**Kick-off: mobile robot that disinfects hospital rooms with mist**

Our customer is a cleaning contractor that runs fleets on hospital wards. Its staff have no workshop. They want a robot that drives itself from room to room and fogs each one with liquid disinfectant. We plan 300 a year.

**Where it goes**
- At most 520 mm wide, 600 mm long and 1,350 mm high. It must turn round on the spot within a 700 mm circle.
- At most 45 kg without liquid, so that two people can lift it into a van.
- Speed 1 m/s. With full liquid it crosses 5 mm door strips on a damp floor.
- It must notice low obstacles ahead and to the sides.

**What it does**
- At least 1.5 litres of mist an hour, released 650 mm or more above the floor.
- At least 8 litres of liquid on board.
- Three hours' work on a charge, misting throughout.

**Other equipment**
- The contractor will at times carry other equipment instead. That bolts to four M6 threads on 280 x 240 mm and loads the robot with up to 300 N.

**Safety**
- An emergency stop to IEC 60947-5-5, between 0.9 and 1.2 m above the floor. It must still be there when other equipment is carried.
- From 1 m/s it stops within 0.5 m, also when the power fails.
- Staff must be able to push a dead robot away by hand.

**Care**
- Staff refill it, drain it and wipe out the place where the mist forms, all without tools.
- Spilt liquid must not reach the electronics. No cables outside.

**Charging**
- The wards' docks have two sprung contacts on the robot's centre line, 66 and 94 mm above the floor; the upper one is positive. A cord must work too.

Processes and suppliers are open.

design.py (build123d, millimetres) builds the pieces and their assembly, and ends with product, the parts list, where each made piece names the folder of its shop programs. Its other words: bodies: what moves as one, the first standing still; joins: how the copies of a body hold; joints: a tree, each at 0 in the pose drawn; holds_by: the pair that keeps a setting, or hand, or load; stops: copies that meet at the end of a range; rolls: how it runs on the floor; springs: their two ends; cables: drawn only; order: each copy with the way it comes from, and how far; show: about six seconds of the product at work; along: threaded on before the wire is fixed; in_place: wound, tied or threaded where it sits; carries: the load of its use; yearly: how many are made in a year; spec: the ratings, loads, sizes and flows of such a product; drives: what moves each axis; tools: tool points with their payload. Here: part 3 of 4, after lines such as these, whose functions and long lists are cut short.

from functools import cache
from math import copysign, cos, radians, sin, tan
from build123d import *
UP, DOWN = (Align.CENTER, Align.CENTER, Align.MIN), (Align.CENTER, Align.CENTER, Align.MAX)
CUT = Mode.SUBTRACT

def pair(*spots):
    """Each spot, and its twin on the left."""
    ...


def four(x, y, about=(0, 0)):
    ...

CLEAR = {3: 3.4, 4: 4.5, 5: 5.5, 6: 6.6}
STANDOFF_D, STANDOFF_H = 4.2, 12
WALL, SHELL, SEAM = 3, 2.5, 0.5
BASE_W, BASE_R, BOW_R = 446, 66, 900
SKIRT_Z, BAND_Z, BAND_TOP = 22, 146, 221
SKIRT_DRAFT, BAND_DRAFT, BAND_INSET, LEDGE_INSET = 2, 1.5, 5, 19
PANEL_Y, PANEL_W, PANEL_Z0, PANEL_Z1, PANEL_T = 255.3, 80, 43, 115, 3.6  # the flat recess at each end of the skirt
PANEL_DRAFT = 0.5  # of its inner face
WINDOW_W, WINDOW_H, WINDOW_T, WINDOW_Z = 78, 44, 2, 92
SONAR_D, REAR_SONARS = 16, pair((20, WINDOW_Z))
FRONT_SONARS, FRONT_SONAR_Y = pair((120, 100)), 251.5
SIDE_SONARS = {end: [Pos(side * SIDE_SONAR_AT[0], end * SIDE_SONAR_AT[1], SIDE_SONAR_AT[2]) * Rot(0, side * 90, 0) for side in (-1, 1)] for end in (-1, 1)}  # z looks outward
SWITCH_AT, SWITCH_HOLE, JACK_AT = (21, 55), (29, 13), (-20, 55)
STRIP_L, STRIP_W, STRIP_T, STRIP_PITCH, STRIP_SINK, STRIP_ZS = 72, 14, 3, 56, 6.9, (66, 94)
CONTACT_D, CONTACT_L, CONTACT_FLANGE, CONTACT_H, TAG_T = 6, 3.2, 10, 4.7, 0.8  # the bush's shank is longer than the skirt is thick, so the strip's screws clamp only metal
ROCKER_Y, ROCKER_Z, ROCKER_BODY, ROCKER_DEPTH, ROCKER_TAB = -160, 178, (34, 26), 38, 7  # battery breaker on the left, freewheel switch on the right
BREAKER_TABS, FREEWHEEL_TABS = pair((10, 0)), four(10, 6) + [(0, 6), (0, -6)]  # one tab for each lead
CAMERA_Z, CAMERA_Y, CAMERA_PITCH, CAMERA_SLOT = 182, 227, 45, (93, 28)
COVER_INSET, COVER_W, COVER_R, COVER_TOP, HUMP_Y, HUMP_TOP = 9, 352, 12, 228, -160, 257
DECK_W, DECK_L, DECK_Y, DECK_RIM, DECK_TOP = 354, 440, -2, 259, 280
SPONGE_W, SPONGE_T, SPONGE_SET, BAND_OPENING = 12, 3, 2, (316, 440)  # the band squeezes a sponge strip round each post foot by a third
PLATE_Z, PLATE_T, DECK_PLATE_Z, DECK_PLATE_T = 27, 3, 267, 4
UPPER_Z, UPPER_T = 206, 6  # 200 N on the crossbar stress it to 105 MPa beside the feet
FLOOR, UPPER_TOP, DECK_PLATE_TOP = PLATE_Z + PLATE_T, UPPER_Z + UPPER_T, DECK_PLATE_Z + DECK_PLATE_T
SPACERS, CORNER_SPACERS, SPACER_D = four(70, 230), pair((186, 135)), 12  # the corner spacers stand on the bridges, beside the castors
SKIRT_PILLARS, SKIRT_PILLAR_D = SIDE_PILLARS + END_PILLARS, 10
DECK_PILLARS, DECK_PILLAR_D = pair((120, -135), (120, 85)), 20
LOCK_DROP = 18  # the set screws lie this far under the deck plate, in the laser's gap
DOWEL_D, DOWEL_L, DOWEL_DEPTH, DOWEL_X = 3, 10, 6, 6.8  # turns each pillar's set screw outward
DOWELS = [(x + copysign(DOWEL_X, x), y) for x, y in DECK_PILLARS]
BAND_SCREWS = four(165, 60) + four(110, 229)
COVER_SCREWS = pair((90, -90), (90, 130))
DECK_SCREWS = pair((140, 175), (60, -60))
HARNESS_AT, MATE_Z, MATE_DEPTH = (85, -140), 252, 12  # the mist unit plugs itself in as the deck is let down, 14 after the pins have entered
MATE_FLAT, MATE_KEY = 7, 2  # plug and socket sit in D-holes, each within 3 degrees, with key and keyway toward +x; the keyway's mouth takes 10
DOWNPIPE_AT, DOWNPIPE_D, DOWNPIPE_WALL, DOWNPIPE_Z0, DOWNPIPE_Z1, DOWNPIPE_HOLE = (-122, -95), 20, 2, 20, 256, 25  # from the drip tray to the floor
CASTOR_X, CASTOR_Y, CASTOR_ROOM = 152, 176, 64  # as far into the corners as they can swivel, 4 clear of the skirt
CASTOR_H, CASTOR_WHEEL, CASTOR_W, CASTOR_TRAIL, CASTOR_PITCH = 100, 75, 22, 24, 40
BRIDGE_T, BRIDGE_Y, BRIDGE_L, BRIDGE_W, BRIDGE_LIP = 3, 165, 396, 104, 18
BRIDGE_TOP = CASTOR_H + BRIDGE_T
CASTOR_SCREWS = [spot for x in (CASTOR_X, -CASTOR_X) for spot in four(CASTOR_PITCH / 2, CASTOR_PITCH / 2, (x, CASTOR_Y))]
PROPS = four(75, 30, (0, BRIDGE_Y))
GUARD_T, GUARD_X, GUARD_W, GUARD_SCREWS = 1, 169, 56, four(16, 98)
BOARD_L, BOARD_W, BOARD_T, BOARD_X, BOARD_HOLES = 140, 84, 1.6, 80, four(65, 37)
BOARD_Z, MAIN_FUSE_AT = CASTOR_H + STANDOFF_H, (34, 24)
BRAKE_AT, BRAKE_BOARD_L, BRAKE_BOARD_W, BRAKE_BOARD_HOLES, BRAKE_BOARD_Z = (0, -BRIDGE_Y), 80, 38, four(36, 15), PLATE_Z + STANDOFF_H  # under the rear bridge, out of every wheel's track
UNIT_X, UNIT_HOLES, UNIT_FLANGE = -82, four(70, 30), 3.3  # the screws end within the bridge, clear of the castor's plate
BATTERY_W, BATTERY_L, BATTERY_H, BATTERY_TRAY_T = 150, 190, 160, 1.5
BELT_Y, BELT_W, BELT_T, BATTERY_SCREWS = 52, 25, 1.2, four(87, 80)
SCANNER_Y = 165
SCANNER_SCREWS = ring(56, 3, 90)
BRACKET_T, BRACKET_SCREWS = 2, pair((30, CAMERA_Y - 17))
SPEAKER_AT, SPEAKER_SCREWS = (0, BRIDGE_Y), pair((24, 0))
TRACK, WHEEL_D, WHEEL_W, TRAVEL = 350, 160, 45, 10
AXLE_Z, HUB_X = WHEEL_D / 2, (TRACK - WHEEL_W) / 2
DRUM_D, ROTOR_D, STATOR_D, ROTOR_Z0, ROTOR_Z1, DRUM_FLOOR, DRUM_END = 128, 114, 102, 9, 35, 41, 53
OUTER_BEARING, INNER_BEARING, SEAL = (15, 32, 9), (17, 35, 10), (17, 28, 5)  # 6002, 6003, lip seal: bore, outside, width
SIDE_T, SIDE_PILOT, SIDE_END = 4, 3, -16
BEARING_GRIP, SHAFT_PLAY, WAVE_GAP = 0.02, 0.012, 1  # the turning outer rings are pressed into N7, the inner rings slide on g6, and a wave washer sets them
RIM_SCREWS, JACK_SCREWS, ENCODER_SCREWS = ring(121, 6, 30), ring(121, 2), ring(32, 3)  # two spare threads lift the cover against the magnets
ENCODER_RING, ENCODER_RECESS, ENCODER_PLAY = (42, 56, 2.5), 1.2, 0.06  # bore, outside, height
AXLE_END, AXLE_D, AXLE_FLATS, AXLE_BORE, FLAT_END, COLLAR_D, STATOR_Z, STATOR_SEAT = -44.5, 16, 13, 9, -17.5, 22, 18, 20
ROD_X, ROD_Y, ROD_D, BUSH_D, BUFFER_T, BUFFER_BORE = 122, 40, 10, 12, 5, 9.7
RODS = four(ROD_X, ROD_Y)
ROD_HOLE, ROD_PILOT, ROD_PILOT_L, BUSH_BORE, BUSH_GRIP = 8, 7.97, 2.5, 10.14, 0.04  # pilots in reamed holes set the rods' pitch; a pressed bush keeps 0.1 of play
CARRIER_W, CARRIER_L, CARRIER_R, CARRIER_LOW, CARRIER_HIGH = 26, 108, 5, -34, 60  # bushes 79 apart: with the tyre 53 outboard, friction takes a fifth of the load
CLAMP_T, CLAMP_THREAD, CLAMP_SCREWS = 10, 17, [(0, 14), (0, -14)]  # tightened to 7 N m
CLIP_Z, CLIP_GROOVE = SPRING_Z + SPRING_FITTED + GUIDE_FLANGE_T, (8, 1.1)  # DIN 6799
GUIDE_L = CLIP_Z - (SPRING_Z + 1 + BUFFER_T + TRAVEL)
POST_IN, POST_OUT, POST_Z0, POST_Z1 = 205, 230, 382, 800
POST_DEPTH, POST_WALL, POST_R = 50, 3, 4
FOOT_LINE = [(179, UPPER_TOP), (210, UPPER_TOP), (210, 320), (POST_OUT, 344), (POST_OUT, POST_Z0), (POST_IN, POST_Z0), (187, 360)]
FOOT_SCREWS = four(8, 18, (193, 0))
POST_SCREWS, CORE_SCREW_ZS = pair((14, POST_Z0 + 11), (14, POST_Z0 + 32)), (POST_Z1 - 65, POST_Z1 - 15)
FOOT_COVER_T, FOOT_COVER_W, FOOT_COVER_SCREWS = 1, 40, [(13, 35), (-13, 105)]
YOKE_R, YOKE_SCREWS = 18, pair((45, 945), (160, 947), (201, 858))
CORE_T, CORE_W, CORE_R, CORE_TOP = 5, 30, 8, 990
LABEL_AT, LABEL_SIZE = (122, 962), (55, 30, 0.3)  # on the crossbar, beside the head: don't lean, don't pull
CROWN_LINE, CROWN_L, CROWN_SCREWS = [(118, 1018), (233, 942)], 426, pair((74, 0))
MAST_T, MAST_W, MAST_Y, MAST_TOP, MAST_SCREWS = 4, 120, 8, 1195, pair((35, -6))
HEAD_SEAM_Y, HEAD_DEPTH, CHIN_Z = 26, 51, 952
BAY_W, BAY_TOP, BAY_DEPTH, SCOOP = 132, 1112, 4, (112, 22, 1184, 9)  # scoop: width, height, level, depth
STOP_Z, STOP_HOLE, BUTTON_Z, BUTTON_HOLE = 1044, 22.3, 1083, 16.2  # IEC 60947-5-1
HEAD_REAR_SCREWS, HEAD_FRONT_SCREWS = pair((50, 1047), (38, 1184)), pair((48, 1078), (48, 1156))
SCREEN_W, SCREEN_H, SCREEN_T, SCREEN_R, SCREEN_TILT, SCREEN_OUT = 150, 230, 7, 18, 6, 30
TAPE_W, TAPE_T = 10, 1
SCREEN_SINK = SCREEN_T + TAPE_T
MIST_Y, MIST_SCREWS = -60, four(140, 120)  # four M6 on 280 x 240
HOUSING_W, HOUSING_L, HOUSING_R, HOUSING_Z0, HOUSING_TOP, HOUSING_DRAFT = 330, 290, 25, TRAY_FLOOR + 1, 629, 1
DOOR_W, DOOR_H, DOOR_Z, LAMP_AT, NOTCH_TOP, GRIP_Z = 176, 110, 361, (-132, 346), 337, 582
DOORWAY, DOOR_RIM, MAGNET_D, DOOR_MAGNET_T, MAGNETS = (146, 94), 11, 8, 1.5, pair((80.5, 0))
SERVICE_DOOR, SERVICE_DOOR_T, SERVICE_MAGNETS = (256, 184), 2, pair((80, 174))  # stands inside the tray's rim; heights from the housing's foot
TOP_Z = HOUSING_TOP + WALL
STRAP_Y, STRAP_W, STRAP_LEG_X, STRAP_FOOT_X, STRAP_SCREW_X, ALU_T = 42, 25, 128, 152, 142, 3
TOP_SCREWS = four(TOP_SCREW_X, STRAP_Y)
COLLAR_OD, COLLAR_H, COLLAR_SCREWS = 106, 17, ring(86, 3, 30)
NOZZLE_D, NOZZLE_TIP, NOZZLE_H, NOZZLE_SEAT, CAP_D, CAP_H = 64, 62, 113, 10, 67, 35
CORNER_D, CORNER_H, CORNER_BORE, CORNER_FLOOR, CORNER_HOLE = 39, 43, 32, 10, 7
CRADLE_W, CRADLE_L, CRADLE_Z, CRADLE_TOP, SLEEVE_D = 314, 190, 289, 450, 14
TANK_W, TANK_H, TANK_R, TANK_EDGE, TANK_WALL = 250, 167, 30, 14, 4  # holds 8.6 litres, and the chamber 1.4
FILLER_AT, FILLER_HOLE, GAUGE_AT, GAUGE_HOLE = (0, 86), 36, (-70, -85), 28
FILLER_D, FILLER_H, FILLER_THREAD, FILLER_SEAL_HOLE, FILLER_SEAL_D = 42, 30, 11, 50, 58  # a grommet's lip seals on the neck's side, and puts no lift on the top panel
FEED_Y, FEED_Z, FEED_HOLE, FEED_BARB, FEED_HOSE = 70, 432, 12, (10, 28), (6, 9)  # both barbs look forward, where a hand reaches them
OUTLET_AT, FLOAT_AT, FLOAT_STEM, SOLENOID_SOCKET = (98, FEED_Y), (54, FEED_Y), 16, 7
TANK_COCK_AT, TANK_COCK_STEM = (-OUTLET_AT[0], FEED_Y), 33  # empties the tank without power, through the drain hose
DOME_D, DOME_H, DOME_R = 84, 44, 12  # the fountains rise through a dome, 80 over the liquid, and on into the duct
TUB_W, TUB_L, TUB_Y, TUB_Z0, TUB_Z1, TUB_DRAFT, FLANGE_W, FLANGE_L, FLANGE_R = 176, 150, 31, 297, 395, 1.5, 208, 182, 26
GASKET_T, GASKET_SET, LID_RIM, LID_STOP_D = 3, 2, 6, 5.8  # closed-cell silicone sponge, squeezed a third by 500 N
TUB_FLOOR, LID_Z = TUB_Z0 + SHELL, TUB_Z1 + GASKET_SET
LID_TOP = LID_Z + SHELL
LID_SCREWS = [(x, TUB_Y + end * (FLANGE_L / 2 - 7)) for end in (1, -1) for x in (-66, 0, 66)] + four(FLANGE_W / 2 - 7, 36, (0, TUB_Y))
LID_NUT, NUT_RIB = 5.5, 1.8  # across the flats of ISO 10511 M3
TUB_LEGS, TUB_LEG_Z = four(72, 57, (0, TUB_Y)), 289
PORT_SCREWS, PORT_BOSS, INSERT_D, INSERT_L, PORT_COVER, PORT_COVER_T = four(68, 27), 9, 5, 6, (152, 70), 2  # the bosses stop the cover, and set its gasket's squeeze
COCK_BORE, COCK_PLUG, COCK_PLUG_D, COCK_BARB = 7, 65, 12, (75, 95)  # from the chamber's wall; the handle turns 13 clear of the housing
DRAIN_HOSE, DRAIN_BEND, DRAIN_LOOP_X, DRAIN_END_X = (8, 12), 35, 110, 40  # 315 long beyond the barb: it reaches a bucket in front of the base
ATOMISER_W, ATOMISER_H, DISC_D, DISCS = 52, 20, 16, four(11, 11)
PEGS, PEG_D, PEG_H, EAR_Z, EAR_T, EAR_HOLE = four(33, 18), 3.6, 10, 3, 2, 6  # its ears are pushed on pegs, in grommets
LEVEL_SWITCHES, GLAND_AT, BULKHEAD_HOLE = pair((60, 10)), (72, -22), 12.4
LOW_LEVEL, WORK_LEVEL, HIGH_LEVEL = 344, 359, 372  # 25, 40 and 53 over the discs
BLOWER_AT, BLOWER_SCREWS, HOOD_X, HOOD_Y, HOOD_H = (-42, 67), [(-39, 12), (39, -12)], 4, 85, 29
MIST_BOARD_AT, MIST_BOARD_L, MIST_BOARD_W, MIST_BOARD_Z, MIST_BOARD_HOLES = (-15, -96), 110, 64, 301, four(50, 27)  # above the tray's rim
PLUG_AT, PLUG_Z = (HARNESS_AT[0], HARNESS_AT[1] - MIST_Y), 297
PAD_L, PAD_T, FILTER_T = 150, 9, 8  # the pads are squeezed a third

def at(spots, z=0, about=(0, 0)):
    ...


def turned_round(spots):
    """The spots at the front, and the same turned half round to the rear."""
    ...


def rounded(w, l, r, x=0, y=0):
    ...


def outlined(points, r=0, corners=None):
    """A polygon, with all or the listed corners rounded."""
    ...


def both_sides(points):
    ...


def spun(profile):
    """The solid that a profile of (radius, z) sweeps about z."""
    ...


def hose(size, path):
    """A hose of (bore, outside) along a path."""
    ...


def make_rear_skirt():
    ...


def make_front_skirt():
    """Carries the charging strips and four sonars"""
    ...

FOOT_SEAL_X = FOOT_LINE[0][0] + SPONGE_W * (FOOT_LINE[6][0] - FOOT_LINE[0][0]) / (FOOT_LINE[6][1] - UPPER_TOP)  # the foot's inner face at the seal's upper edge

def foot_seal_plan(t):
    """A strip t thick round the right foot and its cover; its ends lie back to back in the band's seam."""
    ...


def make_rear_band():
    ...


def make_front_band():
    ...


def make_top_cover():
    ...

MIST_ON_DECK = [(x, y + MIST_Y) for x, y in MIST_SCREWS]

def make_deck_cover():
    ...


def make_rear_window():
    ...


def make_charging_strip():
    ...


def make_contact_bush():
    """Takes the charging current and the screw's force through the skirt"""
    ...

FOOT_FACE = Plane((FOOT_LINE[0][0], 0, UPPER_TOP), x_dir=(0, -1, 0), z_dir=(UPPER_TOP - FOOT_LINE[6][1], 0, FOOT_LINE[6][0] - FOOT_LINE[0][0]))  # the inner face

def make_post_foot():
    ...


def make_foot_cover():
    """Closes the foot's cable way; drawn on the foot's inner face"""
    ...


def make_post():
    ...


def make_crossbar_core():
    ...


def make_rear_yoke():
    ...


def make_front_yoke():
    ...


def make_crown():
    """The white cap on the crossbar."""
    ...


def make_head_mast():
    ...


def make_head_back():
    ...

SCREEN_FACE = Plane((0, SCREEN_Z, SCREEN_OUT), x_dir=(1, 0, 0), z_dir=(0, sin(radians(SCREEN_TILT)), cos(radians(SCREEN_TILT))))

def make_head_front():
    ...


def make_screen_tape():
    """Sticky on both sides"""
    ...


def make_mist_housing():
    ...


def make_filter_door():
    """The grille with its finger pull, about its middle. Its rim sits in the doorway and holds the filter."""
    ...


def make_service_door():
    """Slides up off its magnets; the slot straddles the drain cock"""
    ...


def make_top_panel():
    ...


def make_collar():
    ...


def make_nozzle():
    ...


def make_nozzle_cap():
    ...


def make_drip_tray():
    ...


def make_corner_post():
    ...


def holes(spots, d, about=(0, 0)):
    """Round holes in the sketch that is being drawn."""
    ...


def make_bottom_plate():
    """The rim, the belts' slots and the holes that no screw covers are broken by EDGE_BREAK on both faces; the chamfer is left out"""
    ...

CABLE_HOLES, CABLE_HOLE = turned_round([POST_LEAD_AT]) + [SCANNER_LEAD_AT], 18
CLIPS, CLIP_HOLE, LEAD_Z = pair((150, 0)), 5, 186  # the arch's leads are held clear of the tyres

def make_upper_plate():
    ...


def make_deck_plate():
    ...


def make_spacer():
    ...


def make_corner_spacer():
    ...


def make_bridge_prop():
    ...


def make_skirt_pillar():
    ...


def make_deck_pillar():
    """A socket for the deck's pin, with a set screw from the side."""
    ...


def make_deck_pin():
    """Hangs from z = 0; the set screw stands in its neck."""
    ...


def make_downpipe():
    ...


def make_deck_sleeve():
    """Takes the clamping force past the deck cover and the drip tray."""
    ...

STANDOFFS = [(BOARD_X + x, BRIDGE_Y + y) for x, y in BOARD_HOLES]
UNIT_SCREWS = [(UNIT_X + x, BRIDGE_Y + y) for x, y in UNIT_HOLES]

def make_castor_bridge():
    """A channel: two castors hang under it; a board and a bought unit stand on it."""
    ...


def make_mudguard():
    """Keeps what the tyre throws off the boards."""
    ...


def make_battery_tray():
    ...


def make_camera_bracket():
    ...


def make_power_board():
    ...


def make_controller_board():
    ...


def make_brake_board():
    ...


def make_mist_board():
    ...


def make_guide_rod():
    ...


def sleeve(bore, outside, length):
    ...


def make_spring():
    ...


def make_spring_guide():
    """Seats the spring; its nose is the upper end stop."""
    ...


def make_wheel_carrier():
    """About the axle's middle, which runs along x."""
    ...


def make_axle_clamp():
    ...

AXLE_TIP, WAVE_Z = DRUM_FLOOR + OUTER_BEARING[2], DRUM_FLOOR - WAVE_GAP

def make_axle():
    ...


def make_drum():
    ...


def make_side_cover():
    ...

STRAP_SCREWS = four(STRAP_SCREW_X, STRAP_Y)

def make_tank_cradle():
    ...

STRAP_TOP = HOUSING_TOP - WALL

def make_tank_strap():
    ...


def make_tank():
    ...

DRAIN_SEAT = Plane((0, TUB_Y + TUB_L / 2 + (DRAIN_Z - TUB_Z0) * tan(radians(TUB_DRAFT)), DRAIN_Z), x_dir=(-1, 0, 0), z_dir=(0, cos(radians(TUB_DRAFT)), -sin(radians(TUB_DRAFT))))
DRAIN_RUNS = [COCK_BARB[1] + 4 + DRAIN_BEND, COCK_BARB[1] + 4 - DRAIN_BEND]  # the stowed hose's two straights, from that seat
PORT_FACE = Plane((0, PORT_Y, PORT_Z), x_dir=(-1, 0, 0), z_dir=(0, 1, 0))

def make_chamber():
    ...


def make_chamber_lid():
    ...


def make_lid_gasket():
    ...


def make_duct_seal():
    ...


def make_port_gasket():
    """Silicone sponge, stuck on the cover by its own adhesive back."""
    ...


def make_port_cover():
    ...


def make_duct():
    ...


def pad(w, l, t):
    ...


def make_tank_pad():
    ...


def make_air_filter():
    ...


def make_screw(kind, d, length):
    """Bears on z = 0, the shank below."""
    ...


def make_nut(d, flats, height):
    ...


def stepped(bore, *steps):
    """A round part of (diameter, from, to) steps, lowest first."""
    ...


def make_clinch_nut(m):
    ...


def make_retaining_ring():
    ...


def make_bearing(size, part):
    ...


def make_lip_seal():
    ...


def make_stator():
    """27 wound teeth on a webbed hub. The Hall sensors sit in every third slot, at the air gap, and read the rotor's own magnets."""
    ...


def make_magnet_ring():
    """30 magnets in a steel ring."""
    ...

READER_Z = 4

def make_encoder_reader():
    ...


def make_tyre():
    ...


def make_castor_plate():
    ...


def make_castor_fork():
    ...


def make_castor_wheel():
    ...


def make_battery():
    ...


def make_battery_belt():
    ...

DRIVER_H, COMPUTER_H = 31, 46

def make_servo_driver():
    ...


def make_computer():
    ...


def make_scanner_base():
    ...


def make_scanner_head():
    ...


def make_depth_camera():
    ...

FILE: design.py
def make_speaker():
    with BuildPart() as speaker:
        with BuildSketch():
            SlotOverall(2 * SPEAKER_SCREWS[0][0] + 9, 10)
            holes(SPEAKER_SCREWS, CLEAR[3])
        extrude(amount=3)
        add(stepped(0, (38, 0, 8), (24, 8, 18)))
        Cone(16, 7, 5, align=UP, mode=CUT)
    return speaker.part


def make_screen():
    with BuildPart() as screen:
        with BuildSketch():
            RectangleRounded(SCREEN_W, SCREEN_H, SCREEN_R)
        extrude(amount=SCREEN_T)
        chamfer(screen.faces().sort_by(Axis.Z)[-1].edges(), 0.5)
    return screen.part


def make_rocker_switch(body, depth, tabs):
    w, h = body
    with BuildPart() as switch:
        extrude(rounded(w + 3, h + 4, 1.5), amount=2)
        extrude(Plane.XZ * outlined([(-12, 2), (12, 2), (12, 5.5), (0, 3.2), (-12, 2.8)]), amount=h / 2 - 1.5, both=True)
        Box(w, h, depth, align=DOWN)
        extrude(Plane.XZ * outlined(both_sides([(w / 2, -8), (w / 2 + 0.6, -3)])), amount=3, both=True)  # its two latches
        with at(tabs, -depth):
            Box(0.8, 6.3, ROCKER_TAB, align=DOWN)
    return switch.part


TAG_L, TAG_BARREL = 15, 4


def make_ring_tag():
    """Its barrel looks toward -x."""
    with BuildPart() as tag:
        with BuildSketch():
            Circle(3.5)
            Rectangle(TAG_L, 3, align=(Align.MAX, Align.CENTER))
            Circle(1.6, mode=CUT)
        extrude(amount=TAG_T)
        with Locations((-TAG_L, 0, TAG_BARREL / 2 + 0.1)):
            Cylinder(TAG_BARREL / 2, 7, rotation=(0, 90, 0), align=UP)
    return tag.part


def make_foot_seal():
    inner, outer = FOOT_SEAL_X, FOOT_LINE[1][0]
    with BuildPart() as seal:
        with BuildSketch():
            add(foot_seal_plan(SPONGE_T))
            add(rounded(outer - inner, POST_DEPTH, POST_R, (inner + outer) / 2), mode=CUT)
            with Locations((inner, 0)):
                Rectangle(2 * FOOT_COVER_T, FOOT_COVER_W, mode=CUT)
        extrude(amount=SPONGE_W)
        with at([((COVER_W - WALL) / 2, 0)], BAND_TOP - UPPER_TOP + 0.5):  # the top cover's wall presses its ends down
            Box(WALL, 2 * SPONGE_T, SPONGE_W, align=UP, mode=CUT)
    return seal.part


def make_filler_seal():
    """z = 0 is the top panel's underside; the lip is stretched 4 % on the neck."""
    lip, bore, groove, rim = FILLER_D / 2 - 0.8, FILLER_D / 2 + 1.5, FILLER_SEAL_HOLE / 2 + 0.25, FILLER_SEAL_D / 2
    return spun([(bore, -1.5), (rim, -1.5), (rim, 0), (groove, 0), (groove, WALL), (rim, WALL), (rim, WALL + 1), (lip, WALL + 2.5), (lip, WALL + 0.5), (bore, WALL - 0.5)])


def make_thumb_screw():
    """DIN 464 M4 x 8"""
    return stepped(0, (4, -8, 0), (8, 0, 6), (16, 6, 9.5))


def make_charging_socket():
    with BuildPart() as jack:
        add(stepped(0, (6.5, -13, -8), (8, -8, 0), (10, 0, 2)))
        with at([(0, 0)], 2):
            Hole(2.8, 10)
    return jack.part


def make_stop_button():
    with BuildPart() as button:
        add(stepped(0, (20, -40, -14), (22, -14, 0), (29, 0, 5), (16, 5, 10), (30, 10, 20)))
        fillet(button.faces().sort_by(Axis.Z)[-1].edges(), 6)
    return button.part


def make_atomiser():
    """Potted; it lies in the liquid, which cools it."""
    with BuildPart() as module:
        with BuildSketch(Plane.XY.offset(EAR_Z)):
            RectangleRounded(2 * PEGS[0][0] + 12, ATOMISER_W - 4, 5)
            holes(PEGS, EAR_HOLE)
        extrude(amount=EAR_T)
        extrude(rounded(ATOMISER_W, ATOMISER_W, 6), amount=ATOMISER_H)
        with at(DISCS, ATOMISER_H):
            Hole(DISC_D / 2, 1)
    return module.part


def make_blower():
    """The scroll; air comes in from above and leaves toward +x."""
    mouth = HOOD_Y - BLOWER_AT[1]
    with BuildPart() as scroll:
        for wall, mode in ((0, Mode.ADD), (1.5, CUT)):
            with BuildSketch(Plane.XY.offset(wall)):
                Circle(35 - wall)
                with Locations((0, mouth)):
                    Rectangle(HOOD_X - BLOWER_AT[0], 30 - 2 * wall, align=(Align.MIN, Align.CENTER))
            extrude(amount=25 - 2 * wall, mode=mode)
        with at([(0, 0)], 25):
            Hole(22, 2)
        add(stepped(0, (14, 0, 12)))
        with BuildSketch():
            with Locations(*BLOWER_SCREWS):
                SlotOverall(14, 8, rotation=-17)
            holes(BLOWER_SCREWS, CLEAR[3])
        extrude(amount=3)
    return scroll.part


def make_blower_wheel():
    with BuildPart() as wheel:
        add(spun([(7.05, 2.5), (29, 2.5), (29, 3.7), (12, 3.7), (12, 14), (0, 14), (0, 12.05), (7.05, 12.05)]))
        with at([(0, 0)], 3), PolarLocations(24, 18):
            Box(8, 1, 19, rotation=(0, 0, 25), align=UP)
    return wheel.part


def make_float_valve():
    """Hangs under the lid; the solenoid valve goes on its stem."""
    z = WORK_LEVEL - LID_Z
    return stepped(3, (26, z - 14, z + 14), (10, z + 14, -3), (20, -3, 0), (12, 0, FLOAT_STEM))


def barb(size, start, end):
    """A tail for a hose of that bore, along z."""
    return stepped(0, (size, start, end - 5), (size + 1, end - 5, end - 2), (size, end - 2, end))


def feed_elbow(part, way):
    """Adds the forward barb to a fitting that stands about z, with a bore that turns up (1) or down (-1)."""
    with BuildPart() as elbow:
        add(part)
        add(Rot(-90, 0, 0) * barb(FEED_HOSE[0], 0, FEED_BARB[1]))
        Cylinder(1.5, 40, rotation=(-90, 0, 0), align=UP, mode=CUT)
        with at([(0, 0)], -2 * way):
            Cylinder(2, 40, align=UP if way > 0 else DOWN, mode=CUT)
    return elbow.part


def make_tank_outlet():
    floor = CRADLE_TOP - FEED_Z
    return feed_elbow(stepped(0, (12, -6, floor - 3), (22, floor - 3, floor), (FEED_HOLE, floor, floor + TANK_WALL)), 1)


STEM_TOP = LID_Z + FLOAT_STEM - FEED_Z  # from the barb's axis


def make_solenoid_valve():
    with BuildPart() as valve:
        add(stepped(0, (18, STEM_TOP - SOLENOID_SOCKET, -10)))
        Box(20, 2 * FEED_BARB[0], 20)
        with Locations((0, -FEED_BARB[0])):  # coil
            Cylinder(12, 30, rotation=(90, 0, 0), align=UP)
        with at([(0, 0)], STEM_TOP):
            Cylinder(12 / 2, SOLENOID_SOCKET, align=DOWN, mode=CUT)
    return feed_elbow(valve.part, -1)


def make_feed_hose():
    start, turn, width = FEED_BARB[0] + 2, FEED_BARB[1] + 6, FLOAT_AT[0] - OUTLET_AT[0]
    with BuildLine() as path:
        Line((0, start), (0, turn))
        ThreePointArc((0, turn), (width / 2, turn + abs(width) / 2), (width, turn))
        Line((width, turn), (width, start))
    return hose(FEED_HOSE, path.wire())


def make_tank_gauge():
    """A float on a stem of reed switches, hung in a rubber plug."""
    foot = TANK_WALL + 5 - TANK_H
    return stepped(0, (16, foot, foot + 3), (8, foot + 3, -40), (24, -40, -20), (8, -20, -8), (GAUGE_HOLE + 0.8, -8, 0), (36, 0, 5))


def make_level_switch(level):
    z = level - LID_Z
    return stepped(0, (12, z - 14, z - 12), (8, z - 12, z - 8), (20, z - 8, z + 8), (8, z + 8, -3), (18, -3, 0), (12, 0, 11))


def make_cable_gland():
    with BuildPart() as gland:
        add(stepped(4.5, (12, -8, 5.5), (16.7, 5.5, 18), (13, 18, 22)))
        add(make_nut(11, 15, 3.5))
    return gland.part


def make_hose_clip(d):
    with BuildPart() as clip:
        add(sleeve(d - 0.4, d + 0.8, 5))
        with at(pair((2, 0.2 - d / 2))):  # ears
            Box(0.6, 5, 5, align=(Align.CENTER, Align.MAX, Align.MIN))
    return clip.part


def make_cable_clip():
    """Hangs under the plate, its loop along x."""
    drop = UPPER_Z - LEAD_Z
    with BuildPart() as clip:
        add(stepped(0, (7, 3.5 - drop, -1.5), (12, -1.5, 0), (CLIP_HOLE - 0.2, 0, UPPER_T)))
        with at([(0, 0)], UPPER_T):  # the barb that opens behind the plate
            Cone(CLIP_HOLE / 2 + 0.5, CLIP_HOLE / 2 - 0.5, 3, align=UP)
        with Locations(Pos(0, 0, -drop) * Rot(0, 90, 0)):
            Cylinder(4.5, 8)
            Cylinder(2.7, 8, mode=CUT)
    return clip.part


def make_set_screw():
    with BuildPart() as screw:
        add(spun([(0, 0), (2.5, 0), (2.5, -5.4), (1.9, -6), (0, -6)]))
        with BuildSketch():
            RegularPolygon(1.25, 6, major_radius=False)
        extrude(amount=-2.3, mode=CUT)
    return screw.part


def cock_body(inlet, start):
    """Adds the plug's housing and the barb to an inlet, and bores it along z from start."""
    with BuildPart() as valve:
        add(inlet)
        add(barb(DRAIN_HOSE[0], *COCK_BARB))
        with Locations((0, 0, COCK_PLUG)):
            Cylinder(COCK_PLUG_D / 2 + 3, 22, rotation=(90, 0, 0))
            Cylinder(COCK_PLUG_D / 2, 22, rotation=(90, 0, 0), mode=CUT)
        add(stepped(0, (COCK_BORE, start, COCK_BARB[1])), mode=CUT)
    return valve.part


def make_drain_valve():
    return cock_body(stepped(0, (12, -10, 0), (20, 0, 3), (12, 3, COCK_BARB[0])), -10)


def make_tank_cock():
    """Lies like the drain valve; its stem rises along -y into the tank."""
    floor, stem = CRADLE_TOP - FEED_Z, Pos(0, 0, TANK_COCK_STEM) * Rot(90, 0, 0)
    with BuildPart() as inlet:
        add(stepped(0, (12, TANK_COCK_STEM, COCK_BARB[0])))
        add(stem * stepped(0, (15, -8, floor - 3), (22, floor - 3, floor), (FEED_HOLE, floor, floor + TANK_WALL)))
        add(stem * stepped(0, (COCK_BORE + 1, -5, floor + TANK_WALL)), mode=CUT)
    return cock_body(inlet.part, TANK_COCK_STEM)


def make_drain_handle():
    """The cock's plug with its retaining nut, shut: its bore and its handle lie across the flow."""
    with BuildPart() as plug:
        with Locations(Pos(0, 0, COCK_PLUG) * Rot(-90, 0, 0)):
            add(stepped(0, (COCK_PLUG_D + 3, -14, -11.05), (COCK_PLUG_D - 0.02, -11.05, 12)))
        with Locations((0, 15, COCK_PLUG)):
            Box(26, 7.9, 5)
        with Locations((0, 0, COCK_PLUG)):
            Cylinder(COCK_BORE / 2, COCK_PLUG_D, rotation=(0, 90, 0), mode=CUT)
    return plug.part

def make_drain_hose():
    """Stowed, about the cock's seat."""
    (far, near), bend = DRAIN_RUNS, DRAIN_BEND
    with BuildLine(Plane.XZ) as path:
        FilletPolyline((0, COCK_BARB[0] + 2), (0, far), (-DRAIN_LOOP_X, far), radius=bend)
        ThreePointArc((-DRAIN_LOOP_X, far), (-DRAIN_LOOP_X - bend, far - bend), (-DRAIN_LOOP_X, near))
        Line((-DRAIN_LOOP_X, near), (-DRAIN_END_X, near))
    return hose(DRAIN_HOSE, path.wire())


def make_deck_socket():
    """Stands on the upper plate; its mouth floats, sideways and a few degrees round, and finds the mist plug."""
    floor = MATE_Z - UPPER_TOP
    with BuildPart() as socket:
        add(stepped(0, (13, -22, -12), (16, -12, 0), (21, 0, 3), (20, 3, floor + MATE_DEPTH)))
        add(spun([(0, floor), (7.6, floor), (7.6, floor + MATE_DEPTH - 3), (9.3, floor + MATE_DEPTH), (0, floor + MATE_DEPTH)]), mode=CUT)
        keyway = both_sides([(MATE_KEY / 2 + 0.1, floor), (MATE_KEY / 2 + 0.1, floor + 5), (MATE_KEY / 2 + 2, floor + MATE_DEPTH)])
        extrude(Plane.YZ * outlined(keyway), amount=8.6, dir=(1, 0, 0), mode=CUT)
        with at([(MATE_FLAT + 5, 0)]):
            Box(10, 16, 12, align=DOWN, mode=CUT)
    return socket.part


def make_mist_plug():
    """Hangs from the drip tray."""
    tip = MATE_Z - PLUG_Z + SHELL
    with BuildPart() as plug:
        add(stepped(0, (15, tip, -3), (21, -3, 0), (16, 0, 12)))
        with at([(7.4, 0)], tip):
            Box(2, MATE_KEY, MATE_DEPTH, align=UP)
        with at([(MATE_FLAT + 5, 0)]):
            Box(10, 16, 12, align=UP, mode=CUT)
    return plug.part


def make_filler_cap():
    with BuildPart() as cap:
        add(stepped(0, (54, 0, 14)))
        fillet(cap.faces().sort_by(Axis.Z)[-1].edges(), 3)
        Cylinder(FILLER_D / 2, FILLER_THREAD, align=UP, mode=CUT)
        Hole(0.75)
        with PolarLocations(28, 12):
            Cylinder(2.5, 14, align=UP, mode=CUT)
    return cap.part


# Where things stand

HALF_TURN, FLIP = Rot(0, 0, 180), Rot(180, 0, 0)
SIDES = ENDS = [HALF_TURN, Location()]  # left, right; rear, front
TO_REAR, TO_FRONT = Rot(90, 0, 0), HALF_TURN * Rot(90, 0, 0)  # z looks that way, y is up
HUBS = [side * Pos(HUB_X, 0, AXLE_Z) * Rot(0, 90, 0) for side in SIDES]
CARRIERS = [side * Pos(ROD_X, 0, AXLE_Z) for side in SIDES]
ROD_AXES = [carrier * Pos(0, y) for carrier in CARRIERS for y in (ROD_Y, -ROD_Y)]
CASTORS = sorted(four(CASTOR_X, CASTOR_Y), key=lambda spot: spot[::-1])
MIST, HEAD = Pos(0, MIST_Y), Pos(0, HEAD_SEAM_Y)
REAR_PANEL, FRONT_PANEL = Pos(0, -PANEL_Y) * TO_REAR, Pos(0, PANEL_Y) * TO_FRONT
BAY = HEAD * TO_REAR * Pos(0, 0, HEAD_DEPTH - BAY_DEPTH)
SCREEN_SEAT = HEAD * TO_FRONT * SCREEN_FACE.offset(-SCREEN_SINK).location * Pos(0, -0.8)
HOUSING_REAR = MIST * Pos(0, -HOUSING_L / 2, HOUSING_Z0) * Rot(90 - HOUSING_DRAFT, 0, 0)
LAMP = HOUSING_REAR * Pos(LAMP_AT[0], LAMP_AT[1] - HOUSING_Z0)
POWER_AT, CONTROLLER_AT = (-BOARD_X, -BRIDGE_Y), (BOARD_X, BRIDGE_Y)
DOOR = HOUSING_REAR * Pos(0, DOOR_Z - HOUSING_Z0)
DECK_LEGS = [Pos(x, y) * Rot(0, 0, 180 * (x < 0)) for x, y in DECK_PILLARS]  # x looks outward
TANK_TOP = CRADLE_TOP + TANK_H
COCK, FEED_BARBS = MIST * DRAIN_SEAT.location, [MIST * Pos(*spot, FEED_Z) for spot in (OUTLET_AT, FLOAT_AT)]
STRIP_SCREWS = pair(*[(STRIP_PITCH / 2, z) for z in STRIP_ZS])
CONTACTS = [FRONT_PANEL * Pos(x, z) * FLIP for x, z in STRIP_SCREWS]  # z looks inward from the strip's back
CONTACT_ENDS = [place * Pos(0, 0, CONTACT_H + TAG_T * (k % 2 == 0)) for k, place in enumerate(CONTACTS)]  # the left screw of each strip carries a tag
ROCKER_X = BASE_W / 2 - BAND_INSET - (ROCKER_Z - BAND_Z - SEAM) * tan(radians(BAND_DRAFT))
BREAKER, FREEWHEEL = (Pos(0, ROCKER_Y) * side * Pos(ROCKER_X, 0, ROCKER_Z) * Rot(0, 90 - BAND_DRAFT, 0) for side in SIDES)
HOUSING_FRONT = MIST * HALF_TURN * Pos(0, -HOUSING_L / 2, HOUSING_Z0) * Rot(90 - HOUSING_DRAFT, 0, 0)
PORT = MIST * PORT_FACE.offset(GASKET_SET).location  # the cover's inner face
TANK_COCK = MIST * Pos(*TANK_COCK_AT, FEED_Z) * Rot(-90, 0, 0) * Pos(0, 0, -TANK_COCK_STEM)


def on(spots, z, frame=Location(), under=False):
    """A place at each spot, upright or hanging."""
    return [frame * Pos(x, y, z) * (FLIP if under else Location()) for x, y in spots]


def on_each(frames, spots, z, under=False):
    return [place for frame in frames for place in on(spots, z, frame, under)]


def behind(panel, x, z):
    """A nut's place on the inner face of a skirt's recess."""
    return panel * Pos(x, z, (BAND_Z - z) * tan(radians(PANEL_DRAFT)) - PANEL_T - 0.03) * FLIP


BULKHEAD_NUTS = [*on([FLOAT_AT] + LEVEL_SWITCHES, LID_TOP, MIST), *on([GLAND_AT], LID_Z, MIST, under=True), MIST * DRAIN_SEAT.offset(-SHELL).location * FLIP, LAMP * Pos(0, 0, -WALL) * FLIP]

if __name__ == "__main__":
    def button(d, length):
        return make_screw("button", d, length)

    def tapping(length):
        return make_screw("tapping", 2.9, length)

    def each(places, piece):
        return [place * piece for place in places]

    assembly = Compound(children=[
        Pos(0, 0, PLATE_Z) * make_bottom_plate(),  # Bottom plate-1
        *each(on(BATTERY_SCREWS, PLATE_Z, under=True), make_clinch_nut(4)),  # Tray nut
        *each(on(SPACERS, FLOOR), make_spacer()),  # Spacer
        *each(on(SKIRT_PILLARS, FLOOR), make_skirt_pillar()),  # Skirt pillar
        *each(on_each(ENDS, PROPS, FLOOR), make_bridge_prop()),  # Bridge prop
        *each([axis * Pos(0, 0, FLOOR - AXLE_Z) for axis in ROD_AXES], make_guide_rod()),  # Guide rod
        *each(on(SPACERS + turned_round(PROPS), PLATE_Z, under=True), button(6, 12)),  # Bottom screw
        *each(on(RODS, PLATE_Z, under=True) + on(RODS, UPPER_TOP), make_screw("flanged", 5, 12)),  # Rod screw
        *each(on(SKIRT_PILLARS, PLATE_Z, under=True), button(4, 10)),  # Pillar screw
        *each(ENDS, make_castor_bridge()),  # Castor bridge
        *each(on_each(ENDS, STANDOFFS, CASTOR_H) + on(BRAKE_BOARD_HOLES, PLATE_Z, Pos(*BRAKE_AT)), sleeve(3, STANDOFF_D, STANDOFF_H)),  # Standoff
        *each(on_each(ENDS, CASTOR_SCREWS, BRIDGE_TOP), make_clinch_nut(5)),  # Castor nut
        *each(on(CASTORS, 0), make_castor_plate()),  # Castor plate
        *each(on(CASTORS, 0), make_castor_fork()),  # Castor fork
        *each([Pos(x, y - CASTOR_TRAIL, CASTOR_WHEEL / 2) * Rot(0, 90, 0) for x, y in CASTORS], make_castor_wheel()),  # Castor wheel
        *each(on_each(ENDS, CASTOR_SCREWS, CASTOR_H - 3, under=True), button(5, 8)),  # Castor screw
        *each(on_each(ENDS, CORNER_SPACERS, BRIDGE_TOP), make_corner_spacer()),  # Corner spacer
        *each(on_each(ENDS, CORNER_SPACERS, CASTOR_H, under=True), button(6, 12)),  # Bridge screw
        *each(on_each(ENDS, PROPS, BRIDGE_TOP), button(6, 12)),  # Prop screw
        *each(HUBS, make_axle()),  # Axle
        *each(HUBS, make_stator()),  # Stator
        *each(HUBS, make_encoder_reader()),  # Encoder reader
        *each(on_each(HUBS, ENCODER_SCREWS, READER_Z, under=True), button(3, 20)),  # Encoder screw
        *each(on_each(HUBS, [(0, 0)], WAVE_Z), sleeve(OUTER_BEARING[0] + 0.2, STATOR_SEAT, WAVE_GAP)),  # Wave washer
        *each(HUBS, make_drum()),  # Drum
        *each(HUBS, make_magnet_ring()),  # Magnet ring
        *each(HUBS, make_tyre()),  # Tyre
        *each(on_each(HUBS, [(0, 0)], DRUM_FLOOR), make_bearing(OUTER_BEARING, "inner")),  # Drum bearing inner ring
        *each(on_each(HUBS, [(0, 0)], DRUM_FLOOR), make_bearing(OUTER_BEARING, "outer")),  # Drum bearing outer ring
        *each(HUBS, make_side_cover()),  # Side cover
        *each(on_each(HUBS, [(0, 0)], -INNER_BEARING[2]), make_bearing(INNER_BEARING, "inner")),  # Cover bearing inner ring
        *each(on_each(HUBS, [(0, 0)], -INNER_BEARING[2]), make_bearing(INNER_BEARING, "outer")),  # Cover bearing outer ring
        *each(on_each(HUBS, [(0, 0)], SIDE_END + 0.5), make_lip_seal()),  # Lip seal
        *each(HUBS, sleeve(*ENCODER_RING)),  # Encoder ring
        *each(on_each(HUBS, RIM_SCREWS, -SIDE_T, under=True), button(3, 10)),  # Rim screw
        *each(CARRIERS, make_wheel_carrier()),  # Wheel carrier
        *each(on_each(ROD_AXES, [(0, 0)], CARRIER_HIGH), stepped(BUSH_BORE, (BUSH_D + BUSH_GRIP, -15, 0), (15, 0, 1))),  # Upper bush
        *each(on_each(ROD_AXES, [(0, 0)], CARRIER_LOW, under=True), stepped(BUSH_BORE, (BUSH_D + BUSH_GRIP, -15, 0), (15, 0, 1))),  # Lower bush
        *each(on_each(CARRIERS, [(0, 0)], -AXLE_FLATS / 2 - CLAMP_T), make_axle_clamp()),  # Axle clamp
        *each(on_each(CARRIERS, CLAMP_SCREWS, -AXLE_FLATS / 2 - CLAMP_T, under=True), make_screw("cap", 6, 25)),  # Clamp screw
        *each(on_each(ROD_AXES, [(0, 0)], FLOOR - AXLE_Z), sleeve(BUFFER_BORE, 15, BUFFER_T)),  # Rebound buffer
        *each(on_each(ROD_AXES, [(0, 0)], CARRIER_HIGH + 1 + TRAVEL), sleeve(BUFFER_BORE, 15, BUFFER_T)),  # Bump buffer
        *each(on_each(ROD_AXES, [(0, 0)], CARRIER_HIGH), make_spring()),  # Spring
        *each(on_each(ROD_AXES, [(0, 0)], CLIP_Z - GUIDE_L - AXLE_Z), make_spring_guide()),  # Spring guide
        *each(on_each(ROD_AXES, [(0, 0)], CLIP_Z + 0.1 - AXLE_Z), make_retaining_ring()),  # Retaining ring
        *each(on_each(SIDES, [(GUARD_X, 0)], FLOOR), make_mudguard()),  # Mudguard
        *each(on_each([side * Pos(GUARD_X, 0) for side in SIDES], GUARD_SCREWS, FLOOR + GUARD_T), button(4, 8)),  # Mudguard screw
        Pos(0, 0, FLOOR) * make_battery_tray(),  # Battery tray-1
        *each(on(BATTERY_SCREWS, FLOOR + BATTERY_TRAY_T), button(4, 8)),  # Tray screw
        Pos(0, 0, FLOOR + BATTERY_TRAY_T) * make_battery(),  # Battery-1
        *each(on([(0, BELT_Y), (0, -BELT_Y)], 0), make_battery_belt()),  # Battery belt
        Pos(*POWER_AT, BOARD_Z) * make_power_board(),  # Power board-1
        Pos(*CONTROLLER_AT, BOARD_Z) * make_controller_board(),  # Controller board-1
        Pos(*BRAKE_AT, BRAKE_BOARD_Z) * make_brake_board(),  # Brake board-1
        *each(on_each(ENDS, STANDOFFS, BOARD_Z + BOARD_T) + on(BRAKE_BOARD_HOLES, BRAKE_BOARD_Z + BOARD_T, Pos(*BRAKE_AT)), button(3, 6)),  # Board screw
        HALF_TURN * Pos(UNIT_X, BRIDGE_Y, BRIDGE_TOP) * make_servo_driver(),  # Servo driver-1
        Pos(UNIT_X, BRIDGE_Y, BRIDGE_TOP) * make_computer(),  # Computer-1
        *each(on_each(ENDS, UNIT_SCREWS, BRIDGE_TOP + UNIT_FLANGE), button(3, 6)),  # Unit screw
        Pos(*SPEAKER_AT, FLOOR) * make_speaker(),  # Speaker-1
        *each(on(SPEAKER_SCREWS, FLOOR + 3, Pos(*SPEAKER_AT)), button(3, 6)),  # Speaker screw
        Pos(0, 0, UPPER_Z) * make_upper_plate(),  # Upper plate-1
        *each(on(CABLE_HOLES, UPPER_Z), stepped(14, (22, -1.5, 0), (CABLE_HOLE + 0.5, 0, UPPER_T))),  # Grommet
        *each(on(CLIPS, UPPER_Z), make_cable_clip()),  # Cable clip
        *each(on(SPACERS + turned_round(CORNER_SPACERS), UPPER_TOP), button(6, 16)),  # Upper screw
        *each([Pos(*DOWNPIPE_AT, z) for z in (FLOOR, UPPER_TOP)], stepped(DOWNPIPE_D - 0.6, (DOWNPIPE_HOLE + 0.5, -UPPER_T, 0), (DOWNPIPE_HOLE + 4, 0, 2))),  # Pipe grommet
        Pos(*DOWNPIPE_AT, DOWNPIPE_Z0) * make_downpipe(),  # Downpipe-1
        Pos(*HARNESS_AT, UPPER_TOP) * make_deck_socket(),  # Deck socket-1
        *each(on(DOWELS, UPPER_TOP + DOWEL_DEPTH - DOWEL_L), stepped(0, (DOWEL_D, 0, DOWEL_L))),  # Pillar dowel
        *each(on_each(DECK_LEGS, [(0, 0)], UPPER_TOP), make_deck_pillar()),  # Deck pillar
        *each(on(DECK_PILLARS, UPPER_Z, under=True), button(6, 16)),  # Deck pillar screw
        *each([leg * Pos(DECK_PILLAR_D / 2, 0, DECK_PLATE_Z - LOCK_DROP) * Rot(0, 90, 0) for leg in DECK_LEGS], make_set_screw()),  # Deck set screw
        Pos(0, SCANNER_Y, UPPER_TOP) * make_scanner_base(),  # Laser scanner-1
        Pos(0, SCANNER_Y, UPPER_TOP) * make_scanner_head(),  # Scanner head-1
        *each(on(SCANNER_SCREWS, UPPER_Z, Pos(0, SCANNER_Y), under=True), button(3, 10)),  # Scanner screw
        Location() * make_camera_bracket(),  # Camera bracket-1
        *each(on(BRACKET_SCREWS, UPPER_Z - BRACKET_T, under=True), button(4, 8)),  # Bracket screw
        Pos(0, CAMERA_Y, CAMERA_Z) * TO_FRONT * make_depth_camera(),  # Depth camera-1
        *each(on(pair((CAMERA_PITCH / 2, CAMERA_Z)), -CAMERA_Y + BRACKET_T, TO_REAR), button(3, 6)),  # Camera screw
        Location() * make_rear_skirt(),  # Rear skirt-1
        Location() * make_front_skirt(),  # Front skirt-1
        *each(on(SKIRT_PILLARS, BAND_Z), button(4, 10)),  # Skirt screw
        REAR_PANEL * Pos(0, WINDOW_Z) * make_rear_window(),  # Rear window-1
        *each(on(REAR_SONARS, WINDOW_T, REAR_PANEL) + on(FRONT_SONARS, FRONT_SONAR_Y, TO_FRONT) + SIDE_SONARS[-1] + SIDE_SONARS[1], stepped(0, (SONAR_D - 1, -20, -8), (SONAR_D + 1.2, -8, -6.5), (SONAR_D + 0.5, -6.5, 0), (SONAR_D + 3, 0, 1))),  # Sonar
        REAR_PANEL * Pos(*SWITCH_AT) * make_rocker_switch(SWITCH_HOLE, 17, pair((8, 0))),  # Power switch-1
        REAR_PANEL * Pos(*JACK_AT) * make_charging_socket(),  # Charging socket-1
        behind(REAR_PANEL, *JACK_AT) * make_nut(8, 13, 4),  # Socket nut-1
        *each(on([(0, z) for z in STRIP_ZS], 0, FRONT_PANEL), make_charging_strip()),  # Charging strip
        *each(on(STRIP_SCREWS, STRIP_T, FRONT_PANEL), make_screw("countersunk", 3, 16)),  # Strip screw
        *each(CONTACTS, make_contact_bush()),  # Contact bush
        *each(on_each(CONTACTS[::2], [(0, 0)], CONTACT_H), make_ring_tag()),  # Ring tag
        *each(CONTACT_ENDS, sleeve(3.2, 7, 0.5)),  # Strip washer
        *each(on_each(CONTACT_ENDS, [(0, 0)], 0.5), make_nut(3, 5.5, 4)),  # Strip nut
        Location() * make_rear_band(),  # Rear band-1
        BREAKER * make_rocker_switch(ROCKER_BODY, ROCKER_DEPTH, BREAKER_TABS),  # Battery breaker-1
        FREEWHEEL * make_rocker_switch(ROCKER_BODY, ROCKER_DEPTH, FREEWHEEL_TABS),  # Freewheel switch-1
        Location() * make_front_band(),  # Front band-1
        *each(on(BAND_SCREWS, BAND_TOP), button(4, 16)),  # Band screw
        Location() * make_top_cover(),  # Top cover-1
        *each(on(COVER_SCREWS, COVER_TOP), button(4, 25)),  # Cover screw
        Pos(0, DECK_Y, DECK_PLATE_Z) * make_deck_plate(),  # Deck plate-1
        *each(on(MIST_ON_DECK, DECK_PLATE_Z, under=True), make_clinch_nut(6)),  # Deck nut
        *each(on(DECK_PILLARS, DECK_PLATE_Z), make_deck_pin()),  # Deck pin
        *each(on(DECK_PILLARS, DECK_PLATE_TOP), button(6, 12)),  # Deck pin screw
        *each(on(MIST_ON_DECK, DECK_PLATE_TOP), make_deck_sleeve()),  # Deck sleeve
        Location() * make_deck_cover(),  # Deck cover-1
        *each(on(DECK_SCREWS, DECK_TOP - 0.12), make_screw("countersunk", 4, 16)),  # Deck screw
        *each(SIDES, make_post_foot()),  # Post foot
        *each(on_each(SIDES, FOOT_SCREWS, UPPER_Z, under=True), make_screw("cap", 6, 16)),  # Foot screw
        *each([side * FOOT_FACE.location for side in SIDES], make_foot_cover()),  # Foot cover
        *each(on_each([side * FOOT_FACE.location for side in SIDES], FOOT_COVER_SCREWS, FOOT_COVER_T), button(3, 6)),  # Foot cover screw
        *each(on_each(SIDES, [(0, 0)], UPPER_TOP), make_foot_seal()),  # Foot seal
        *each([side * Pos((POST_IN + POST_OUT) / 2, 0, POST_Z0) for side in SIDES], make_post()),  # Post
        *each([side * Pos(POST_IN, y, z) * Rot(0, -90, 0) for side in SIDES for y, z in POST_SCREWS], button(5, 12)),  # Post screw
        Location() * make_crossbar_core(),  # Crossbar core-1
        *each([side * Pos(POST_IN, 0, z) * Rot(0, -90, 0) for side in SIDES for z in CORE_SCREW_ZS], button(5, 8)),  # Core screw
        Location() * make_head_mast(),  # Head mast-1
        *each(on(MAST_SCREWS, CORE_TOP + MAST_T), button(5, 10)),  # Mast screw
        TO_REAR * make_rear_yoke(),  # Rear yoke-1
        TO_FRONT * make_front_yoke(),  # Front yoke-1
        *each(on(YOKE_SCREWS, SHELL, TO_FRONT), tapping(13)),  # Yoke screw
        *each(on([LABEL_AT], POST_DEPTH / 2, TO_REAR) + on([LABEL_AT], POST_DEPTH / 2, TO_FRONT), pad(*LABEL_SIZE)),  # Arch label
        Location() * make_crown(),  # Crown-1
        *each(on(CROWN_SCREWS, CORE_TOP + SHELL), button(4, 8)),  # Crown screw
        HEAD * TO_REAR * make_head_back(),  # Head back-1
        HEAD * TO_FRONT * make_head_front(),  # Head front-1
        *each(on(HEAD_REAR_SCREWS, SHELL - MAST_Y, TO_REAR) + on(HEAD_FRONT_SCREWS, MAST_Y + MAST_T + SHELL, TO_FRONT), button(4, 8)),  # Head screw
        SCREEN_SEAT * make_screen_tape(),  # Screen tape-1
        SCREEN_SEAT * Pos(0, 0, TAPE_T) * make_screen(),  # Screen-1
        BAY * Pos(0, STOP_Z) * make_stop_button(),  # Stop button-1
        BAY * Pos(0, STOP_Z, -SHELL) * FLIP * make_nut(22, 27, 5),  # Stop button nut-1
        BAY * Pos(0, BUTTON_Z) * stepped(0, (14, -28, -12), (16, -12, 0), (18, 0, 1.5), (12, 1.5, 2.5)),  # Start button-1
        BAY * Pos(0, BUTTON_Z, -SHELL) * FLIP * make_nut(16, 19, 3),  # Button nut-1
        MIST * make_drip_tray(),  # Drip tray-1
        MIST * Pos(*PLUG_AT, PLUG_Z - SHELL) * make_mist_plug(),  # Mist plug-1
        MIST * Pos(*PLUG_AT, PLUG_Z) * make_nut(16, 19, 3),  # Button nut-2
        Pos(*HARNESS_AT, UPPER_Z) * FLIP * make_nut(16, 19, 3),  # Button nut-3
        MIST * Pos(*MIST_BOARD_AT, MIST_BOARD_Z) * make_mist_board(),  # Mist board-1
        *each(on(MIST_BOARD_HOLES, MIST_BOARD_Z + BOARD_T, MIST * Pos(*MIST_BOARD_AT)), tapping(9.5)),  # Mist board screw
        MIST * make_chamber(),  # Chamber-1
        *each(on(TUB_LEGS, TUB_LEG_Z - SHELL, MIST, under=True), tapping(9.5)),  # Chamber screw
        MIST * Pos(0, 0, TUB_FLOOR) * make_atomiser(),  # Atomiser-1
        *each(on(PEGS, TUB_FLOOR + EAR_Z, MIST), stepped(PEG_D - 0.6, (9, -1.5, 0), (EAR_HOLE + 0.2, 0, EAR_T), (9, EAR_T, EAR_T + 1.5))),  # Atomiser grommet
        *each(on(PORT_SCREWS, 0, PORT), stepped(4, (INSERT_D, -INSERT_L, 0))),  # Port insert
        PORT * Pos(0, 0, -GASKET_T) * make_port_gasket(),  # Port gasket-1
        PORT * make_port_cover(),  # Port cover-1
        *each(on(PORT_SCREWS, PORT_COVER_T, PORT), make_thumb_screw()),  # Thumb screw
        COCK * make_drain_valve(),  # Drain valve-1
        COCK * make_drain_handle(),  # Drain handle-1
        COCK * make_drain_hose(),  # Drain hose-1
        COCK * Pos(0, 0, COCK_BARB[0] + 7) * HALF_TURN * make_hose_clip(DRAIN_HOSE[1]),  # Drain clip-1
        MIST * Pos(0, TUB_Y, TUB_Z1) * make_lid_gasket(),  # Lid gasket-1
        MIST * Pos(0, 0, LID_Z) * make_chamber_lid(),  # Chamber lid-1
        *each(on(LID_SCREWS, LID_TOP, MIST), button(3, 12)),  # Lid screw
        *each(on(LID_SCREWS, TUB_Z1 - SHELL, MIST, under=True), Rot(0, 0, 30) * make_nut(3, LID_NUT, 4)),  # Lid nut
        MIST * Pos(0, 0, LID_Z + DOME_H) * make_duct(),  # Duct-1
        MIST * Pos(*FLOAT_AT, LID_Z) * make_float_valve(),  # Float valve-1
        FEED_BARBS[1] * make_solenoid_valve(),  # Solenoid valve-1
        MIST * Pos(*LEVEL_SWITCHES[0], LID_Z) * make_level_switch(LOW_LEVEL),  # Low level switch-1
        MIST * Pos(*LEVEL_SWITCHES[1], LID_Z) * make_level_switch(HIGH_LEVEL),  # High level switch-1
        MIST * Pos(*GLAND_AT, LID_TOP) * make_cable_gland(),  # Cable gland-1
        *each(BULKHEAD_NUTS, make_nut(12, 17, 5)),  # Lock nut
        MIST * Pos(*BLOWER_AT, LID_TOP) * make_blower(),  # Blower-1
        MIST * Pos(*BLOWER_AT, LID_TOP) * make_blower_wheel(),  # Blower wheel-1
        *each(on(BLOWER_SCREWS, LID_TOP + 3, MIST * Pos(*BLOWER_AT)), tapping(9.5)),  # Blower screw
        FEED_BARBS[0] * make_feed_hose(),  # Feed hose-1
        *each([place * Pos(0, FEED_BARB[0] + 6) * TO_FRONT for place in FEED_BARBS], make_hose_clip(FEED_HOSE[1])),  # Hose clip
        MIST * make_tank_cradle(),  # Tank cradle-1
        *each(on(STRAP_SCREWS, CRADLE_TOP - ALU_T, MIST, under=True) + on(TOP_SCREWS, STRAP_TOP - ALU_T, MIST, under=True), make_clinch_nut(4)),  # Strap nut
        *each(on(MIST_SCREWS, CRADLE_Z + ALU_T, MIST), make_corner_post()),  # Corner post
        *each(on(MIST_SCREWS, CRADLE_Z + ALU_T + CORNER_FLOOR, MIST), make_screw("cap", 6, 40)),  # Mist unit screw
        MIST * Pos(0, 0, CRADLE_TOP) * make_tank(),  # Tank-1
        FEED_BARBS[0] * make_tank_outlet(),  # Tank outlet-1
        TANK_COCK * make_tank_cock(),  # Tank cock-1
        TANK_COCK * make_drain_handle(),  # Tank cock handle-1

        MIST * Pos(*GAUGE_AT, TANK_TOP) * make_tank_gauge(),  # Tank gauge-1
        MIST * Pos(*FILLER_AT, TANK_TOP) * stepped(32, (FILLER_HOLE, -4, 0), (FILLER_D + 10, 0, 4), (FILLER_D, 4, FILLER_H)),  # Filler neck-1
        MIST * Pos(*FILLER_AT, HOUSING_TOP) * make_filler_seal(),  # Filler seal-1
        MIST * Pos(*FILLER_AT, TANK_TOP + FILLER_H - FILLER_THREAD) * make_filler_cap(),  # Filler cap-1
        *each(on([(0, STRAP_Y), (0, -STRAP_Y)], 0, MIST), make_tank_strap()),  # Tank strap
        *each(on([(0, STRAP_Y), (0, -STRAP_Y)], STRAP_TOP - ALU_T - PAD_T, MIST), make_tank_pad()),  # Tank pad
        *each(on(STRAP_SCREWS, CRADLE_TOP + ALU_T, MIST), button(4, 10)),  # Strap screw
        MIST * make_mist_housing(),  # Mist housing-1
        *each(on(MAGNETS, -WALL, DOOR) + on(SERVICE_MAGNETS, -WALL, HOUSING_FRONT), stepped(0, (MAGNET_D, 0, WALL))),  # Housing magnet
        DOOR * make_filter_door(),  # Filter door-1
        HOUSING_FRONT * make_service_door(),  # Service door-1
        *each(on(MAGNETS, 0, DOOR) + on(SERVICE_MAGNETS, 0, HOUSING_FRONT), stepped(0, (MAGNET_D, 0, DOOR_MAGNET_T))),  # Door magnet
        DOOR * Pos(0, 0, -FILTER_T) * make_air_filter(),  # Air filter-1
        LAMP * stepped(0, (10, -17, -10), (12, -10, 0), (14, 0, 1.5)),  # Mist lamp-1
        MIST * make_top_panel(),  # Top panel-1
        *each(on(TOP_SCREWS, TOP_Z, MIST), button(4, 12)),  # Panel screw
        MIST * Pos(0, 0, TOP_Z) * make_nozzle(),  # Nozzle-1
        MIST * Pos(0, 0, TOP_Z) * make_duct_seal(),  # Duct seal-1
        MIST * Pos(0, 0, TOP_Z) * make_collar(),  # Collar-1
        *each(on(COLLAR_SCREWS, HOUSING_TOP, MIST, under=True), tapping(9.5)),  # Collar screw
        MIST * Pos(0, 0, TOP_Z + NOZZLE_H - NOZZLE_SEAT) * make_nozzle_cap(),  # Nozzle cap-1
    ])


# Sockets on the boards, from each board's middle
POWER_PLUGS = {"battery": (55, 22), "drives": (55, -6), "mist": (55, -25), "brake": (45, -36), "dock": (-10, 33), "socket": (-21, 33), "switch": (-24, -34), "head": (-36, 33), "quick stop": (-31, 24),
               "computer": (-52, 33), "controller": (-45, -34)}
CONTROLLER_PLUGS = {"power": (-6, -33), "can": (18, -33), "computer": (-48, -33), "sonar 1": (34, -33), "sonar 2": (50, -33), "sonar 3": (-40, 33), "sonar 4": (22, 33),
                    "sonar 5": (58, -4), "sonar 6": (-58, -4), "sonar 7": (58, 14), "sonar 8": (-58, 14)}
BRAKE_PLUGS = {"left": (-22, 9), "right": (22, 9), "coils": (0, 12)}
MIST_PLUGS = {"supply": (38, 8), "bus": (38, -10), "atomiser": (19, 24), "blower": (-2, 24), "low": (-18, 24), "high": (-32, 24), "lamp": (-47, 11), "valve": (-48, -12), "gauge": (38, -26)}
SPARE_WAYS, PH_PITCH = {"low": 1, "high": 2, "gauge": 3}, 2  # the sensors are wired to the first two ways of their JST PH plugs


def socket(board, plugs, name, top):
    return (board[0] + plugs[name][0], board[1] + plugs[name][1], top)


def power(name, rise):
    """Two points: on the board's socket, and straight above it."""
    spot = socket(POWER_AT, POWER_PLUGS, name, BOARD_Z + BOARD_T)
    return [spot, (*spot[:2], rise)]


def controller(name, rise):
    spot = socket(CONTROLLER_AT, CONTROLLER_PLUGS, name, BOARD_Z + BOARD_T)
    return [spot, (*spot[:2], rise)]


def brake(name, rise):
    spot = socket(BRAKE_AT, BRAKE_PLUGS, name, BRAKE_BOARD_Z + BOARD_T)
    return [spot, (*spot[:2], rise)]


def mist_board(name, rise):
    spot = socket((MIST_BOARD_AT[0] - SPARE_WAYS.get(name, 0) * PH_PITCH / 2, MIST_BOARD_AT[1] + MIST_Y), MIST_PLUGS, name, MIST_BOARD_Z + BOARD_T)
    return [spot, (*spot[:2], rise)]


def driver(x, rise, y=-34):
    return [(-UNIT_X - x, -BRIDGE_Y - y, z) for z in (BRIDGE_TOP + DRIVER_H + 9, rise)]


def computer(x, rise):
    return [(UNIT_X + x, BRIDGE_Y - 34, z) for z in (BRIDGE_TOP + COMPUTER_H + 9, rise)]


def rocker(place, tab, run=24):
    """Two points: on a side rocker's tab, and straight behind it."""
    return [tuple((place * Pos(*tab, -ROCKER_DEPTH - ROCKER_TAB - z)).position) for z in (0, run)]
